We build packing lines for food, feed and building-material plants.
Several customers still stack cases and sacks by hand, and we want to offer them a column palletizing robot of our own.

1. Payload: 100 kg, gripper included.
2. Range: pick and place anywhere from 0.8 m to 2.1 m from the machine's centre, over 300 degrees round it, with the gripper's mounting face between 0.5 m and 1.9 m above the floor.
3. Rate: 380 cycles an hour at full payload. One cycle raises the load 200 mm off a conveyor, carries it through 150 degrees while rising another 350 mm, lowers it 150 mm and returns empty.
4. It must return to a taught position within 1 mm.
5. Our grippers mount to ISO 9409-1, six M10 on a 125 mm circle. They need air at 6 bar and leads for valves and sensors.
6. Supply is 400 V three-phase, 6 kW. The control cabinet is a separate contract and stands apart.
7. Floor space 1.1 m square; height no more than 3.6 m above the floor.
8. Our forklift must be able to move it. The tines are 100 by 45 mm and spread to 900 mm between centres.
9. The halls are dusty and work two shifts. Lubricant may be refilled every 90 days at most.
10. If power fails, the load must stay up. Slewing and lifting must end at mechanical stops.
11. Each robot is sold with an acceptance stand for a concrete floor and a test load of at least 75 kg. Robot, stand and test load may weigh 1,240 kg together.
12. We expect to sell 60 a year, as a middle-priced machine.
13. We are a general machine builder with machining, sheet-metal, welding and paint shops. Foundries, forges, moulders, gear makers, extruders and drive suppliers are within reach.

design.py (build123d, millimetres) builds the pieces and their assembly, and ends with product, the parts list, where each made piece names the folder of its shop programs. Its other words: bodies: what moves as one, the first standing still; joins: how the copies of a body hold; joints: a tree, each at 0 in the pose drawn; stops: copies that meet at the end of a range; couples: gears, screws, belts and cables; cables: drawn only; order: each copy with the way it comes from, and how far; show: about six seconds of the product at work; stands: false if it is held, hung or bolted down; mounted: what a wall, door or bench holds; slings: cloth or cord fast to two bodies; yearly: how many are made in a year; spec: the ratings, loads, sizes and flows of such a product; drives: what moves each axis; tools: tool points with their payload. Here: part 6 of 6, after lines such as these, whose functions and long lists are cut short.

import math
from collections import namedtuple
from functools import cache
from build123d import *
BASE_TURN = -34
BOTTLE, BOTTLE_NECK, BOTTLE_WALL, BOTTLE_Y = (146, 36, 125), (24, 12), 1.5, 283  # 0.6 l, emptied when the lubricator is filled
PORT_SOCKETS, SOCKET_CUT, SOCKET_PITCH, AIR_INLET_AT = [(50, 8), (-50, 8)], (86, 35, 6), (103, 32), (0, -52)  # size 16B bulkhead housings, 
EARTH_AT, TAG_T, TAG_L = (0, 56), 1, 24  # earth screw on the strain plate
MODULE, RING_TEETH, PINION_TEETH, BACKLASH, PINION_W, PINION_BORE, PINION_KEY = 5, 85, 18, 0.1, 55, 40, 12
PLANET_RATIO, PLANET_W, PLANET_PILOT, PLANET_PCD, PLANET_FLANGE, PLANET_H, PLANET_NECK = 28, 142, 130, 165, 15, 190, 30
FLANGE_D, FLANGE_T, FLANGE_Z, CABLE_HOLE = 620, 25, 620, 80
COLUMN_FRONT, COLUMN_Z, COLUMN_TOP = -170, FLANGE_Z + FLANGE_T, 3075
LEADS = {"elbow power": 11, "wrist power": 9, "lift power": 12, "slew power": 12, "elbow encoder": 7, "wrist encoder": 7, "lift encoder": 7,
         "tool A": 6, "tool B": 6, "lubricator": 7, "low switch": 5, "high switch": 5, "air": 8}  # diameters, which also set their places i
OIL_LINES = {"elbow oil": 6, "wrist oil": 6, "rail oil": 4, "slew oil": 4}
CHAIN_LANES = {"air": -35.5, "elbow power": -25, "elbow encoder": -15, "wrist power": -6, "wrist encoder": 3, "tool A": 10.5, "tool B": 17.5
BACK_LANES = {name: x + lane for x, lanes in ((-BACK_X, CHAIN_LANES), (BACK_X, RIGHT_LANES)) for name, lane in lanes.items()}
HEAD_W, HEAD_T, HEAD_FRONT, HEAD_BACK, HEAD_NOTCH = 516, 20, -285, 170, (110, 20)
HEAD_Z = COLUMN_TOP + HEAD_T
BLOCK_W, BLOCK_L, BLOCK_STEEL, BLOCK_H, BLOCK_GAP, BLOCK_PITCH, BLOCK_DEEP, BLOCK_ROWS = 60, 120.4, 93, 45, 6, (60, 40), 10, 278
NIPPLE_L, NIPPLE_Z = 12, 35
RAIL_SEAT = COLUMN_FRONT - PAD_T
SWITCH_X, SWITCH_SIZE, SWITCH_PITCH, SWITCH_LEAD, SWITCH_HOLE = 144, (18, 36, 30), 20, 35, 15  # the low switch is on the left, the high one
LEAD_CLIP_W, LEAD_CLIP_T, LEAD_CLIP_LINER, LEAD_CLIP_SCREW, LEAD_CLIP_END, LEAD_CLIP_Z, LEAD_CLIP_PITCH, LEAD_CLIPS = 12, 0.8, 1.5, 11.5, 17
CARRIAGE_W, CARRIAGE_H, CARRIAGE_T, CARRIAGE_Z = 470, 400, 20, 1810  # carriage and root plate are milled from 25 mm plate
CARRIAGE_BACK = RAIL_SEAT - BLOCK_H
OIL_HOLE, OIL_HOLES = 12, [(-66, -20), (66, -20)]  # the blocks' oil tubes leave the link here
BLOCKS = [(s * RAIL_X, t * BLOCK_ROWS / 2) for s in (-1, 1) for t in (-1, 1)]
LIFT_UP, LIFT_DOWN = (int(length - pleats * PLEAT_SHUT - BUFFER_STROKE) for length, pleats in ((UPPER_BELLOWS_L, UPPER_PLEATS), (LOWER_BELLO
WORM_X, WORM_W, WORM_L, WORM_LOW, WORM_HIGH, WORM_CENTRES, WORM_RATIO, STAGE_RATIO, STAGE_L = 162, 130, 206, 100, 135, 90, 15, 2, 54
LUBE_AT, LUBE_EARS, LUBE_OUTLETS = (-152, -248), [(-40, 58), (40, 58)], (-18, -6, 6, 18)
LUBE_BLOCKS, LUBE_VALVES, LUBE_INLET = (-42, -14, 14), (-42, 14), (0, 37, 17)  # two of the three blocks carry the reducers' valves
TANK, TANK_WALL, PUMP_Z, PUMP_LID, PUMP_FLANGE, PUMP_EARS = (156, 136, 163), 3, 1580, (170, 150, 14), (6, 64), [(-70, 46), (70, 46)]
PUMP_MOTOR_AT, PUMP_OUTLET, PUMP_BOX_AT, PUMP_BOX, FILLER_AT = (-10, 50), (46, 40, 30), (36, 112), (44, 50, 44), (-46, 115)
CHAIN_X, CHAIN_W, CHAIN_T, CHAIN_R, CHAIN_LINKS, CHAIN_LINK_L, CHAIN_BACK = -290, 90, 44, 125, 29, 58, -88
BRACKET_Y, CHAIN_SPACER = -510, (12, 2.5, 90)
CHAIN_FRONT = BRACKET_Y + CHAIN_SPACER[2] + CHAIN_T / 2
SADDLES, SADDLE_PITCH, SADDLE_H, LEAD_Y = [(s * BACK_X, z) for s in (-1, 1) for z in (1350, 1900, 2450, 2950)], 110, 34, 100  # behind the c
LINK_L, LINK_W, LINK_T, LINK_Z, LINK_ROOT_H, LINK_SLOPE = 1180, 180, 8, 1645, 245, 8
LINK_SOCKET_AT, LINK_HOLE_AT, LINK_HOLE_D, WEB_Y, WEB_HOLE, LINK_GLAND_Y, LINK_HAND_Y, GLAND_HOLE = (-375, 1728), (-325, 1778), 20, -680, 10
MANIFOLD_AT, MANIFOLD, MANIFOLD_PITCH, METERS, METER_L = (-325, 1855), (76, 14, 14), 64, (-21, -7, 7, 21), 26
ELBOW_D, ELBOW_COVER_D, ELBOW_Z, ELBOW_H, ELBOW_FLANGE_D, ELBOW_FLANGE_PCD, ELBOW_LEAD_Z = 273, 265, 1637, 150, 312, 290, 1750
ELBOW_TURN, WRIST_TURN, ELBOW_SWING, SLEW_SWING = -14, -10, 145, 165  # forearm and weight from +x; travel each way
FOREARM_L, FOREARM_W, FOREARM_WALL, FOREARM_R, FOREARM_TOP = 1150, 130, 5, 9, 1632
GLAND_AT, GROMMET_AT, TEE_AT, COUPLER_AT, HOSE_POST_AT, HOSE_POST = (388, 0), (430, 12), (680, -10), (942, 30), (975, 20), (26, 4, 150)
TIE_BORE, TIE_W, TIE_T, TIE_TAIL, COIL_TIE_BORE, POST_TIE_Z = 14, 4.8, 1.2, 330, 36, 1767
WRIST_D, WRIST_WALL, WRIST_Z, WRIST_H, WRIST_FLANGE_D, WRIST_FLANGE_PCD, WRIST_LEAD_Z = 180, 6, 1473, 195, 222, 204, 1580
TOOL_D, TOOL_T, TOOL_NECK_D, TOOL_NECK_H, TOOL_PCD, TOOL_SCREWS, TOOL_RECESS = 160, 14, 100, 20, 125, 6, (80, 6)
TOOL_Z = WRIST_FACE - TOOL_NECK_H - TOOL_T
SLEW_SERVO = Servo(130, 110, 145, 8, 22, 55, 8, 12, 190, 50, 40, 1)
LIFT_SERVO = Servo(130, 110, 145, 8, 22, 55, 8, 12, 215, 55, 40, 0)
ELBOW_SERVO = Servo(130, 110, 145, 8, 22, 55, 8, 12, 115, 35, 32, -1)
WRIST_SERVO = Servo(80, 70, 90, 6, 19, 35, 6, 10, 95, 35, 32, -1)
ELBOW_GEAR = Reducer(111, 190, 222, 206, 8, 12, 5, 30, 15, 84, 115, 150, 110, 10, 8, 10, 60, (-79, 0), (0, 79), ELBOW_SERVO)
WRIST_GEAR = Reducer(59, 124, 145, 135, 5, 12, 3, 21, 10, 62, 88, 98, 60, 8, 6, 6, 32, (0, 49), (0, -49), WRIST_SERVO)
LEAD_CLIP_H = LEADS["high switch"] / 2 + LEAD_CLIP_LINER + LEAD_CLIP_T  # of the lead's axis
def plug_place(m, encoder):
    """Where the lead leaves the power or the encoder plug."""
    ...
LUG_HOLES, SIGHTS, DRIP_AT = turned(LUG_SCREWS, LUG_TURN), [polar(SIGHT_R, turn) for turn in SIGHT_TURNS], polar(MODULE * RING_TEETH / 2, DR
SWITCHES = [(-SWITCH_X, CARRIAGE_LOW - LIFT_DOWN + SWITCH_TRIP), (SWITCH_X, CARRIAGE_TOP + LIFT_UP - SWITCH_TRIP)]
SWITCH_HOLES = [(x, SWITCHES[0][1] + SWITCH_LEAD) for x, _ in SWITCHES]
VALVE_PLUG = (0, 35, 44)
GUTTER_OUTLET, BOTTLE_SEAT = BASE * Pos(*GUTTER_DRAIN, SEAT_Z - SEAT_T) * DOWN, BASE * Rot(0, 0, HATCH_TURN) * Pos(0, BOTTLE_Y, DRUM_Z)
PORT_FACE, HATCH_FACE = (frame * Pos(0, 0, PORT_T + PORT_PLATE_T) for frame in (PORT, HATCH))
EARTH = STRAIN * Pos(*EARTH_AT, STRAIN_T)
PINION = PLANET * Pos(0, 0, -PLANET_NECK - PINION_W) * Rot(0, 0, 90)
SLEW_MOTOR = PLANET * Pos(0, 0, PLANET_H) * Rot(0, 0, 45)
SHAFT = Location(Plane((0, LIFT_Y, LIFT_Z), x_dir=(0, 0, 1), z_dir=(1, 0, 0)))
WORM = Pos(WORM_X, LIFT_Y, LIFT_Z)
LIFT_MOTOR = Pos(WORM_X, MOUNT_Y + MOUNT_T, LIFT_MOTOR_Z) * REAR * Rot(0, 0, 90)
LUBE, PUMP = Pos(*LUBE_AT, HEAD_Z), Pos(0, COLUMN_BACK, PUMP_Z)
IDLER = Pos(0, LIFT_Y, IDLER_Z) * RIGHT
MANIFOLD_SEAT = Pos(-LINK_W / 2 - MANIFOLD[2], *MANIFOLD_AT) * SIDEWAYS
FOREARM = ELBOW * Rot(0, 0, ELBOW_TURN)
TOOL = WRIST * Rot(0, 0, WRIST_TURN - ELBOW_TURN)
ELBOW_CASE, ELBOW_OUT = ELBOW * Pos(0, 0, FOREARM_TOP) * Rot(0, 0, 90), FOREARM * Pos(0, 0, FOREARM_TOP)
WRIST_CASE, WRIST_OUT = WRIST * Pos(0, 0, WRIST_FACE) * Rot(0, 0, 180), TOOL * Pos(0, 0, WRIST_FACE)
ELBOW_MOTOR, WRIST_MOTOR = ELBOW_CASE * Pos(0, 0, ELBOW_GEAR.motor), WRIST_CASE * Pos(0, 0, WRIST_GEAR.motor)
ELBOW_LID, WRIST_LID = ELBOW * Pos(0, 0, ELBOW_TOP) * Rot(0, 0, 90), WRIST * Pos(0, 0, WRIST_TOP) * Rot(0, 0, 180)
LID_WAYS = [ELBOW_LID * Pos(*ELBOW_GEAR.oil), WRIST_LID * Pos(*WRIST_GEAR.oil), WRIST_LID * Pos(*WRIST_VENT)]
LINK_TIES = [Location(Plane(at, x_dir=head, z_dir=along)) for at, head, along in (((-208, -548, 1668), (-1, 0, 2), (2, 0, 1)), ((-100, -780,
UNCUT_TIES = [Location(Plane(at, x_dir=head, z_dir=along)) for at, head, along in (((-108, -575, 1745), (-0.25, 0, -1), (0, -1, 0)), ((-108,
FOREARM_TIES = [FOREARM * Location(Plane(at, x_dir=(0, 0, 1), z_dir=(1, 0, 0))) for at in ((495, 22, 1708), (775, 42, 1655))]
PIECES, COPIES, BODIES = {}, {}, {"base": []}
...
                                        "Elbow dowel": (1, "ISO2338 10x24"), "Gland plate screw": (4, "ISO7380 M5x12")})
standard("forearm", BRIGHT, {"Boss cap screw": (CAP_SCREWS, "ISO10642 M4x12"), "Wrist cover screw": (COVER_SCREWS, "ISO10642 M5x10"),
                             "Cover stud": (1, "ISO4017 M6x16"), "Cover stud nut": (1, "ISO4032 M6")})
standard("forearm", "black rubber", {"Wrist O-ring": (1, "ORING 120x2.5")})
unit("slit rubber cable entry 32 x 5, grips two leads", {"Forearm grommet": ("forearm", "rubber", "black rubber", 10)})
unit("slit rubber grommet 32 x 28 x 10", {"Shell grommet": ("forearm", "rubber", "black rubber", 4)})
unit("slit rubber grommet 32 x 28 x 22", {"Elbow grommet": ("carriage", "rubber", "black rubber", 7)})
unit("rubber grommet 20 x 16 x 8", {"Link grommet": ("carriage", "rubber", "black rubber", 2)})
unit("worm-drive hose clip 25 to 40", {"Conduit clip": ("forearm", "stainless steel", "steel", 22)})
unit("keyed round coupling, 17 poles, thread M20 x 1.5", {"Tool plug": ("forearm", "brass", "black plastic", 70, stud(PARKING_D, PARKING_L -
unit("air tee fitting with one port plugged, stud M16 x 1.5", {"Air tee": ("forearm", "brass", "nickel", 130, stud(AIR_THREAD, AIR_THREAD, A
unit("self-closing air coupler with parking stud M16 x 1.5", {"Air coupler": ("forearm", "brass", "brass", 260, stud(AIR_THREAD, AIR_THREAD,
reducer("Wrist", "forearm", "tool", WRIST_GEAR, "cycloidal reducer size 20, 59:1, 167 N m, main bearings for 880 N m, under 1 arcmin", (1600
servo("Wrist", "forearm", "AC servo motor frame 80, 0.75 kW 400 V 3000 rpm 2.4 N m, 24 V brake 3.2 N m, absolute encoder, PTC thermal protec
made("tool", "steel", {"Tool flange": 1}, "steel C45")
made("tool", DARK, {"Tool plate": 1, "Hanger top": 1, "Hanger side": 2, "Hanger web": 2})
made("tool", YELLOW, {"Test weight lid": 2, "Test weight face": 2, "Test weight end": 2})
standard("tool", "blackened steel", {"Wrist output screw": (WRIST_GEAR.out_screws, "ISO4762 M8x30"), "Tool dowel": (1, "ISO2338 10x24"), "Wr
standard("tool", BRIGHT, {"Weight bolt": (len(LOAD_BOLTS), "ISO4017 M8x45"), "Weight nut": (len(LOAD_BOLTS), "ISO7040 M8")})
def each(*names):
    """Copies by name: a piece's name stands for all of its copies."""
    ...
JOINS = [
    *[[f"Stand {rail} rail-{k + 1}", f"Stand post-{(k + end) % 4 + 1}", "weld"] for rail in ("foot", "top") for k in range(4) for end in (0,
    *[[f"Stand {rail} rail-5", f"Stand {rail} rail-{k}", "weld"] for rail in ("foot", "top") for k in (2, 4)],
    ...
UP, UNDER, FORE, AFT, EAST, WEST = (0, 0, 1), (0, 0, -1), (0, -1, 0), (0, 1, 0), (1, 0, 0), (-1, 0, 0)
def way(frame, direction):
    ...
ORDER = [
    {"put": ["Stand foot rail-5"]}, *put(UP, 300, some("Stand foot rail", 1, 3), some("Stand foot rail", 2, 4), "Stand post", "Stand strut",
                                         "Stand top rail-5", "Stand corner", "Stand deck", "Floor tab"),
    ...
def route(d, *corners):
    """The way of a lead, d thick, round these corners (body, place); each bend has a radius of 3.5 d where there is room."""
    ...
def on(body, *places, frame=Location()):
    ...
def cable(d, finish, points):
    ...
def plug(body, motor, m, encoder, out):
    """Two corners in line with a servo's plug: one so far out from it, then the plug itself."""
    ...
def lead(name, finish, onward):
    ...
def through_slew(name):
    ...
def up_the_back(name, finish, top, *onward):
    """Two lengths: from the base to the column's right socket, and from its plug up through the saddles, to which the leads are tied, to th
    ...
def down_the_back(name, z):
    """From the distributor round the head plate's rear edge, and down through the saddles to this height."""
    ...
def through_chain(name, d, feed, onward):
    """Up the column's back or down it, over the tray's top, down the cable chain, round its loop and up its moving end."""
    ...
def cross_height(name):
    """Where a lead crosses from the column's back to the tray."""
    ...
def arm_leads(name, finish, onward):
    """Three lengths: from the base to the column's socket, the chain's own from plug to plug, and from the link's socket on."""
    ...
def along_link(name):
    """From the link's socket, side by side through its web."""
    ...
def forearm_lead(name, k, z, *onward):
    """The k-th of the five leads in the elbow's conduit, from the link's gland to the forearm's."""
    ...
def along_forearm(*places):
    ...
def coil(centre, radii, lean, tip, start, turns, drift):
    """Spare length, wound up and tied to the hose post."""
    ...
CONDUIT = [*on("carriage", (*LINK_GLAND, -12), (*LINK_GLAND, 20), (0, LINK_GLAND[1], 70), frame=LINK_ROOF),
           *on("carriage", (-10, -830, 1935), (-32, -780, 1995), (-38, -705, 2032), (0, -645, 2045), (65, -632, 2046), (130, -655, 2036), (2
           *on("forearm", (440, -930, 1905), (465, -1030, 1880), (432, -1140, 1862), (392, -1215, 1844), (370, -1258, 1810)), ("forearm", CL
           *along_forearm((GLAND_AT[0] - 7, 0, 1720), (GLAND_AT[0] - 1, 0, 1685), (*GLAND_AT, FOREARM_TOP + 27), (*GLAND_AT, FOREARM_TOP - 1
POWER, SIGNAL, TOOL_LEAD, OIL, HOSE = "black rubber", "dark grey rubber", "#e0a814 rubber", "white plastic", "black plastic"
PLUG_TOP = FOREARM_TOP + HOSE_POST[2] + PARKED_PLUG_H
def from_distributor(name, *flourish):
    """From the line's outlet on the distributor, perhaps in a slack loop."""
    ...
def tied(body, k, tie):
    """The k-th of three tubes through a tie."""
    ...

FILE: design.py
def oil_line(name, flourish, onward):
    """Behind the column and through the chain; out of it below its bracket, and through the ties to the link's side."""
    x, k = CHAIN_X + CHAIN_LANES[name], list(OIL_LINES).index(name)
    out = on("carriage", (x, CHAIN_FRONT, 1630), (x, BRACKET_Y - 12, 1633 + 2 * k))
    return cable(OIL_LINES[name], OIL, from_distributor(name, *flourish) + through_chain(name, OIL_LINES[name], down_the_back(name, cross_height(name)), out)
                 + tied("carriage", k, LINK_TIES[0]) + on("carriage", (-135 + 3 * k, -546 + 2 * k, 1716 + 5 * k)) + tied("carriage", k, UNCUT_TIES[0]) + onward)


def block_oil(k):
    """From the manifold's k-th metering unit, into the link and out through the carriage, to a rail block."""
    (x, z), side, (y, height) = BLOCKS[k], OIL_HOLES[k // 2], (LINK_HOLE_AT[0] + 5.6 * (k // 2 - 0.5), LINK_HOLE_AT[1] + 5.6 * (k % 2 - 0.5))
    meter, level, back = (MANIFOLD_SEAT * Pos(METERS[k], -MANIFOLD[1] / 2 - METER_L, MANIFOLD[2] / 2)).position, CARRIAGE_Z + side[1] + 5 * (k % 2 - 0.5), RAIL_SEAT - NIPPLE_Z
    return cable(4, OIL, route(4, *on("carriage", tuple(meter), (meter.X, meter.Y, meter.Z - 16), (meter.X - 34, y, height + 22), (meter.X - 30, y, height), (-LINK_W / 2 + 12, y, height), (side[0], y + 14, level),
                                      (side[0], back + 2, level), (x, back, level), (x, back, CARRIAGE_Z + z - math.copysign(BLOCK_L / 2 + NIPPLE_L, z)))))


def oil_inlet(body, lid, motor, g):
    return [(body, (frame * Pos(*g.oil, z)).position, Vector(UNDER)) for frame, z in ((lid, 22), (lid, -10), (motor, 4))]


def to_the_head(d, finish, start, x, rise, *onward):
    """From this place on the lubricator up the saddles in the lane x, across under the head plate and round its rear edge."""
    (_, foot), = on("column", start, frame=PUMP)
    way_up = [foot, foot + (0, 0, 70), (x, LEAD_Y, PUMP_Z + 240), (x, LEAD_Y, 3000 + rise), (LUBE_AT[0] + rise, HEAD_BACK + 15, 3040 + rise), (LUBE_AT[0] + rise, HEAD_BACK + 15, HEAD_Z + LUBE_INLET[2] + 3 * rise)]
    return cable(d, finish, route(d, *on("column", *way_up), *on("column", *onward, frame=LUBE)))


def switch_lead(name, k):
    """Out through the column's face, near its foot; the high one goes on up through its clips."""
    (x, z), (_, switch), loop, clipped = SWITCH_HOLES[k], SWITCHES[k], COLUMN_FRONT - 22, COLUMN_FRONT - LEAD_CLIP_H
    onward = [(x, loop, z + 45), (x, clipped, LEAD_CLIP_Z - 30), (x, clipped, switch - SWITCH_SIZE[1] / 2)] if k else [(x, loop, switch + SWITCH_SIZE[1] / 2)]
    return lead(name, SIGNAL, route(LEADS[name], *through_slew(name), *on("column", (x, -115, COLUMN_Z + 130), (x, -115, z), (x, loop, z), *onward)))


def tool_lead(name, k):
    x, y = GROMMET_AT[0], GROMMET_AT[1] + 8 * k - 4
    spare = coil((900, -30, 1840 + 8 * k), (195 - 12 * k, 95), 22 + 2 * k, 80 - 6 * k, 170, 3.3, 6.5)
    return arm_leads(name, TOOL_LEAD, forearm_lead(name, 3 + k, FOREARM_TOP - 60, *along_forearm((x, y, FOREARM_TOP - 60), (x, y, FOREARM_TOP + 17)))
                     + along_forearm((446, y + 3, 1690)) + tied("forearm", 1 + k, FOREARM_TIES[0]) + along_forearm((580, 26 + 7 * k, 1680), (680, 46 + 7 * k, 1647)) + tied("forearm", 1 + k, FOREARM_TIES[1])
                     + along_forearm((840, 40 + 7 * k, 1680), (900, 5, 1735 + 8 * k), (890, -70, 1800), (780, -100, 1785))
                     + spare + along_forearm((958, 44 + 7 * k, 1860 + 2 * k)) + [(*along_forearm((HOSE_POST_AT[0], HOSE_POST_AT[1] + 7 * k - 3.5, PLUG_TOP))[0], Vector(UNDER))])


def wrist_lead(name, finish, k):
    y = 5 - 10 * k
    along = along_forearm((500, y, WRIST_LEAD_Z), (FOREARM_L - plug_place(WRIST_SERVO, k)[0], y, WRIST_LEAD_Z))
    return arm_leads(name, finish, forearm_lead(name, k, WRIST_LEAD_Z, *along, plug("forearm", WRIST_MOTOR, WRIST_SERVO, k, 0)[1]))


def elbow_lead(name, finish, k):
    x = 5 - 11 * k
    along = on("carriage", (-30 - 12 * k, -790, ELBOW_LEAD_Z), (-30 - 12 * k, -870, ELBOW_LEAD_Z), (x, -990, ELBOW_LEAD_Z), (x, plug_place(ELBOW_SERVO, k)[0] - LINK_L, ELBOW_LEAD_Z))
    return arm_leads(name, finish, route(LEADS[name], *along_link(name), *along, *plug("carriage", ELBOW_MOTOR, ELBOW_SERVO, k, 0)[1:]))


# Electrics. The cabinet (isolator, filter, four servo drives, braking resistor, 24 V supply, safety relay, controller) stands apart and is left out.
#   Supply: 3 x 400 V 50 Hz through a 16 A breaker into the drives; 24 V DC 10 A from the cabinet's supply, fused for each of brakes, switches, lubricator and tool; 5 V 0.2 A from each drive to its encoder; air 6 bar.
#   The four motor leads, each with PE, the brake's pair and the thermistor's pair, start at the power socket (16 A a pole without a break); all other leads at the signal socket (10 A a pole).
#   All leads are oil-proof and rated for chains and torsion. Those of the arm are in three lengths, so that the chain's own is changed from plug to plug (16 A a pole for power).
#   Those of slew, lift and lubricator part at a plug on the column's back too, so that the base's harness is changed by itself.
#   Earth: 4 mm2 from the power socket to the base's earth screw; column, link and forearm through the PE cores and the bare flanges of their motors, which also lead the motors' heat into the frames.
#   Slew motor 3 kW, 7 A, 21 A peak: drive 1 (24 A peak), lead 4 x 2.5 mm2; its brake 24 V 0.9 A: drive 1's brake relay, 2 x 0.75 mm2 in the same lead.
#   Lift motor 3 kW, 8.5 A, 16 A peak: drive 2 (24 A peak, with the resistor), lead 4 x 2.5 mm2; its brake 24 V 1 A: drive 2's brake relay, 2 x 0.75 mm2 in the same lead.
#   Elbow motor 2 kW, 5 A, 15 A peak: drive 3 (18 A peak), lead 4 x 1.5 mm2; its brake 24 V 0.8 A: drive 3's brake relay, 2 x 0.75 mm2 in the same lead.
#   Wrist motor 0.75 kW, 2 A, 6 A peak: drive 4 (8 A peak), lead 4 x 0.75 mm2; its brake 24 V 0.5 A: drive 4's brake relay, 2 x 0.5 mm2 in the same lead.
#   Four multi-turn absolute encoders, 5 V: each to its drive's feedback input by a screened lead 3 x 2 x 0.34 mm2. All motor and encoder leads end in keyed round plugs.
#   Two limit switches, 24 V 10 mA: drive 2's overtravel inputs, leads 3 x 0.34 mm2.
#   Lubricator, by one lead 8 x 0.5 mm2: its pump 24 V 1.25 A and the two reducer valves 24 V 0.35 A on three controller outputs; its low-level switch and the pressure switch on two inputs.
#   A lead 5 x 0.5 mm2 goes on from its terminal box to the pressure switch, and one of 2 x 0.5 mm2 from there to each valve. A low tank gives a warning; a shot without pressure stops the robot after its cycle.
#   Tool leads A (valves, 24 V 2 A) and B (grip and pressure sensors): controller I/O, 8 x 0.34 mm2 each, into one keyed plug, coiled on the forearm until a gripper is fitted.
#   Stop buttons on cabinet and pendant, and the gate switch: two channels into the safety relay, for a category 1 stop. All four drives ramp down at peak torque; after 0.7 s the relay takes
#   their torque off and drops all four brakes. If the supply fails, the brakes drop at once and the drives short their motors' windings.
#   The drives of slew and elbow watch position and speed (safely limited position), and start the same stop in time to stay within the range. The lift accelerates at 2.5 m/s2 at most.
# Air runs from the inlet through the chain's plugs and the tee to the coupler, which is shut until a gripper is plugged in.
# Oil is metered, 0.1 ml each half hour, to each rail block and on to the slewing ring's teeth: 24 ml a day, so that the 2.4 l above the low-level switch last 100 days.
# The lines to the two reducers are shut by their valves, which are opened from the pendant only to refill these, after they are drained by their plugs.
CABLES = [
    *up_the_back("slew power", POWER, 1230, *plug("column", SLEW_MOTOR, SLEW_SERVO, 0, 180)),
    *up_the_back("slew encoder", SIGNAL, 1260, *plug("column", SLEW_MOTOR, SLEW_SERVO, 1, 120)),
    *up_the_back("lift power", POWER, 3015, *plug("column", LIFT_MOTOR, LIFT_SERVO, 0, 200)),
    *up_the_back("lift encoder", SIGNAL, 3000, *plug("column", LIFT_MOTOR, LIFT_SERVO, 1, 200)),
    *up_the_back("lubricator", SIGNAL, PUMP_Z - 60, *on("column", *[(PUMP_BOX_AT[0] + PUMP_BOX[0] / 2 + out, PUMP_BOX_AT[1], PUMP_LID[2] + 14) for out in (70, 0)], frame=PUMP)),
    to_the_head(5, SIGNAL, (*PUMP_BOX_AT, PUMP_LID[2] + PUMP_BOX[2]), BACK_LANES["lubricator"], 10, (-10, 60, 205), (-10, 0, 205), (-10, 0, 177)),
    *[cable(4, SIGNAL, route(4, *on("column", (x, 33, 110), (x, 65, 110), (x, 65, VALVE_PLUG[2]), (x, *VALVE_PLUG[1:]), frame=LUBE))) for x in LUBE_VALVES],
    to_the_head(6, OIL, PUMP_OUTLET, BACK_LANES["slew power"], 0, LUBE_INLET),
    switch_lead("low switch", 0), switch_lead("high switch", 1),
    *elbow_lead("elbow power", POWER, 0), *elbow_lead("elbow encoder", SIGNAL, 1), *wrist_lead("wrist power", POWER, 0), *wrist_lead("wrist encoder", SIGNAL, 1),
    *tool_lead("tool A", 0), *tool_lead("tool B", 1),
    cable(4, "#9cc020 plastic", route(4, *on("base", *[(PORT_SOCKETS[0][0], PORT_SOCKETS[0][1] + 36, -depth) for depth in (16, 125)], frame=PORT_FACE), *on("base", (0, 60, 3.2), (0, TAG_L, 3.2), frame=EARTH))),
    *arm_leads("air", HOSE, forearm_lead("air", 2, FOREARM_TOP - 85, *along_forearm((*TEE_AT, FOREARM_TOP - 85), (*TEE_AT, FOREARM_TOP + 8)))),
    cable(14, HOSE, [(*along_forearm((TEE_AT[0], TEE_AT[1] + 12, FOREARM_TOP + 20))[0], Vector(way(FOREARM, AFT))), *along_forearm((682, 45, 1660), (700, 75, 1700), (745, 70, 1742), (810, 55, 1780), (875, 40, 1803), (925, 32, 1790)),
                     *[(*along_forearm((*COUPLER_AT, z))[0], Vector(UNDER)) for z in (1742, 1720)]]),
    cable(26, HOSE, CONDUIT),
    cable(26, HOSE, coil((925, -108, 1708), (122, 122), 0, 0, 60, 2.1, 13) + along_forearm((850, -76, 1822), (770, -72, 1790))),
    cable(26, HOSE, along_forearm((900, -62, 1846), (990, -42, 1872), (1084, -21, 1897))),  # a short spare length lies under the tool leads' coil
    oil_line("elbow oil", [(-290, -266, 3130), (-340, -220, 3185), (-300, -200, 3265), (-235, -190, 3250), (-232, -170, 3160)],
             tied("carriage", 0, LINK_TIES[1]) + on("carriage", (-92, -860, 1840), (-62, -885, 1975), (30, -880, 2030), (104, -872, 2036), (134, -900, 2072), (74, -1005, 2104), (12, -1170, 2070))
             + oil_inlet("carriage", ELBOW_LID, ELBOW_MOTOR, ELBOW_GEAR)),
    oil_line("wrist oil", [(-275, -250, 3125), (-295, -215, 3165), (-240, -200, 3225), (-215, -185, 3300), (-120, -170, 3370), (0, -150, 3400), (60, -90, 3380), (0, -20, 3340), (-130, -60, 3280), (-200, -175, 3170)],
             tied("carriage", 1, LINK_TIES[1]) + on("carriage", (-100, -870, 1840), (-70, -900, 1975), (30, -905, 2025), (112, -900, 2050), (160, -810, 2010))
             + [(body, place + (-4, -4, -17)) for body, place in CONDUIT[10:13]] + [(body, place + (18, 0, 4)) for body, place in CONDUIT[13:16]]
             + along_forearm((400, 24, 1790), (412, 24, 1750), (445, 22, 1720)) + tied("forearm", 0, FOREARM_TIES[0]) + along_forearm((550, 14, 1722), (612, 6, 1737), (705, 22, 1690)) + tied("forearm", 0, FOREARM_TIES[1])
             + along_forearm((840, 10, 1655), (900, -5, 1675), (1000, -15, 1760), (1045, -30, 1838), (1105, -45, 1830)) + oil_inlet("forearm", WRIST_LID, WRIST_MOTOR, WRIST_GEAR)),
    oil_line("rail oil", [(-250, -238, 3112), (-262, -190, 3113)], on("carriage", (-106, -625, 1765), (-103, -615, 1810), (-100, -550, 1840), (-98, -460, 1853))
             + [("carriage", (MANIFOLD_SEAT * Pos(-MANIFOLD[0] / 2 - 12, 0, MANIFOLD[2] / 2)).position, Vector(AFT))]),
    *[block_oil(k) for k in range(len(BLOCKS))],
    cable(4, OIL, from_distributor("slew oil", (-244, -222, 3111), (-252, -185, 3113)) + route(4, *down_the_back("slew oil", 750), *on("column", (*DRIP_AT, 710), (*DRIP_AT, COLUMN_Z + 4)))),
    cable(8, OIL, [(*on("base", (0, 0, 4), frame=GUTTER_OUTLET)[0], Vector(UNDER)), (*on("base", (0, 0, 24), frame=GUTTER_OUTLET)[0], Vector(UNDER)),
                   *[(*point, Vector(UNDER)) for point in on("base", (0, 0, BOTTLE[2] + 10), (0, 0, BOTTLE[2] - 10), frame=BOTTLE_SEAT)]]),
    # The wrist's cover breathes through a tube that is tied up to the coil
    cable(6, OIL, [("forearm", (LID_WAYS[2] * Pos(0, 0, z)).position, Vector(UP)) for z in (-10, 22)] + on("forearm", (1054, -1398, 1812), (1054, -1404, 1880))),
    *[cable(3, HOSE, on("carriage", (TIE_BORE / 2 + 6, 0, 0), (TIE_TAIL / 2, 6, 0), (TIE_TAIL, 0, 0), frame=tie)) for tie in UNCUT_TIES],
]


def hinge(name, on, moves, frame, axis=UP, travel=None):
    return {"name": name, "type": "hinge", "on": on, "moves": moves, "at": tuple(frame.position), "axis": axis, **({"range": travel} if travel else {})}


def geared(follows, drive, ratio, *between):
    return {"follows": follows, "drive": drive, "ratio": ratio, "between": each(*between), "unit": True}


ELBOW_BEND = 90 + ELBOW_TURN
product = {
    "name": "Column palletizing robot, 4 axes, 100 kg",
    "yearly": 60,

    "pieces": PIECES,
    "bodies": BODIES,  # the slewing ring's balls and the reducers' discs go with the part that they carry
    "joins": JOINS,
    "joints": [
        hinge("slew", "base", "column", Pos(0, 0, FLANGE_Z), travel=[BASE_TURN - SLEW_SWING, BASE_TURN + SLEW_SWING]),
        {"name": "lift", "type": "slide", "on": "column", "moves": "carriage", "at": (0, CARRIAGE_BACK, CARRIAGE_Z), "axis": UP, "range": [-LIFT_DOWN, LIFT_UP]},
        hinge("elbow", "carriage", "forearm", ELBOW_OUT, travel=[-ELBOW_BEND - ELBOW_SWING, ELBOW_SWING - ELBOW_BEND]),
        hinge("wrist", "forearm", "tool", WRIST_OUT, travel=[-360, 360]),
        hinge("slew pinion", "column", "slew pinion", PINION), hinge("slew rotor", "column", "slew rotor", SLEW_MOTOR),
        hinge("lift shaft", "column", "lift shaft", SHAFT, EAST), hinge("idler", "column", "idler", IDLER, EAST),
        hinge("worm", "column", "worm", WORM * Pos(0, 0, WORM_CENTRES), AFT), hinge("lift rotor", "column", "lift rotor", LIFT_MOTOR, AFT),
        hinge("elbow rotor", "carriage", "elbow rotor", ELBOW_MOTOR), hinge("wrist rotor", "forearm", "wrist rotor", WRIST_MOTOR)],
    # The lift's range ends at its buffers, 19 mm past each end of its working stroke; slew and elbow meet their stops about a degree past their ranges
    "stops": [{"joint": "lift", "at": -LIFT_DOWN, "between": ["Striker-1", "Lift buffer-1"]}, {"joint": "lift", "at": LIFT_UP, "between": ["Striker-3", "Lift buffer-3"]}],
    "couples": [
        {"follows": "slew pinion", "drive": "slew", "ratio": -RING_TEETH / PINION_TEETH, "between": ["Slew pinion-1", "Slewing ring inner-1"]},
        geared("slew rotor", "slew pinion", PLANET_RATIO, "Slew gearbox input", "Slew gearbox output"),
        {"follows": "lift shaft", "drive": "lift", "between": ["Belt end clamp-1", "Drive pulley-1"], "belt": "Lift timing belt-1"},
        {"follows": "idler", "drive": "lift shaft", "between": ["Idler-1", "Drive pulley-1"], "belt": "Lift timing belt-1"},
        geared("worm", "lift shaft", WORM_RATIO, "Worm shaft", "Worm wheel"), geared("lift rotor", "worm", -STAGE_RATIO, "Helical stage pinion", "Worm shaft"),
        geared("elbow rotor", "elbow", -ELBOW_GEAR.ratio, "Elbow reducer input", "Elbow reducer output"),
        geared("wrist rotor", "wrist", -WRIST_GEAR.ratio, "Wrist reducer input", "Wrist reducer output")],
    # Rated values: motor torque x ratio x efficiency (0.9 slew, 0.78 lift, 0.8 elbow, 0.75 wrist)
    "drives": [
        {"joint": "slew", "by": ["Slew stator-1", "Slew rotor-1"], "rated": 1135, "peak": 3400, "speed": 130, "brake": True},
        {"joint": "lift", "by": ["Lift stator-1", "Lift rotor-1"], "rated": 5000, "peak": 9000, "speed": 460, "brake": True},
        {"joint": "elbow", "by": ["Elbow stator-1", "Elbow rotor-1"], "rated": 565, "peak": 1700, "speed": 160, "brake": True},
        {"joint": "wrist", "by": ["Wrist stator-1", "Wrist rotor-1"], "rated": 105, "peak": 315, "speed": 296, "brake": True}],
    "tools": [{"on": "Tool flange-1", "at": tuple((TOOL * Pos(0, 0, TOOL_Z)).position), "payload_kg": 100}],
    "slings": [["Upper bellows-1", "column", "carriage"], ["Lower bellows-1", "column", "carriage"], ["Cable chain-1", "column", "carriage"]],
    "cables": CABLES,
    "order": ORDER,
    "show": [
        {"move": {"slew": 40, "lift": -330, "elbow": 20, "wrist": -50}, "seconds": 1.4},
        {"move": {"slew": 40, "lift": -80, "elbow": 20, "wrist": -50}, "seconds": 1.1},
        {"move": {"slew": -128, "lift": 340, "elbow": -35, "wrist": 263}, "seconds": 2.7},
        {"move": {"slew": -128, "lift": 170, "elbow": -35, "wrist": 263}, "seconds": 0.8},
        {"move": {"slew": 0, "lift": 0, "elbow": 0, "wrist": 0}, "seconds": 2.4}],
    "stands": False,
    "mounted": each("Floor tab", "Floor anchor"),
    "spec": {"grams": 1240000, "volts": 400, "watts": 6000, "mates": [["Tool flange-1", f"PCD {TOOL_PCD}"]]},
}
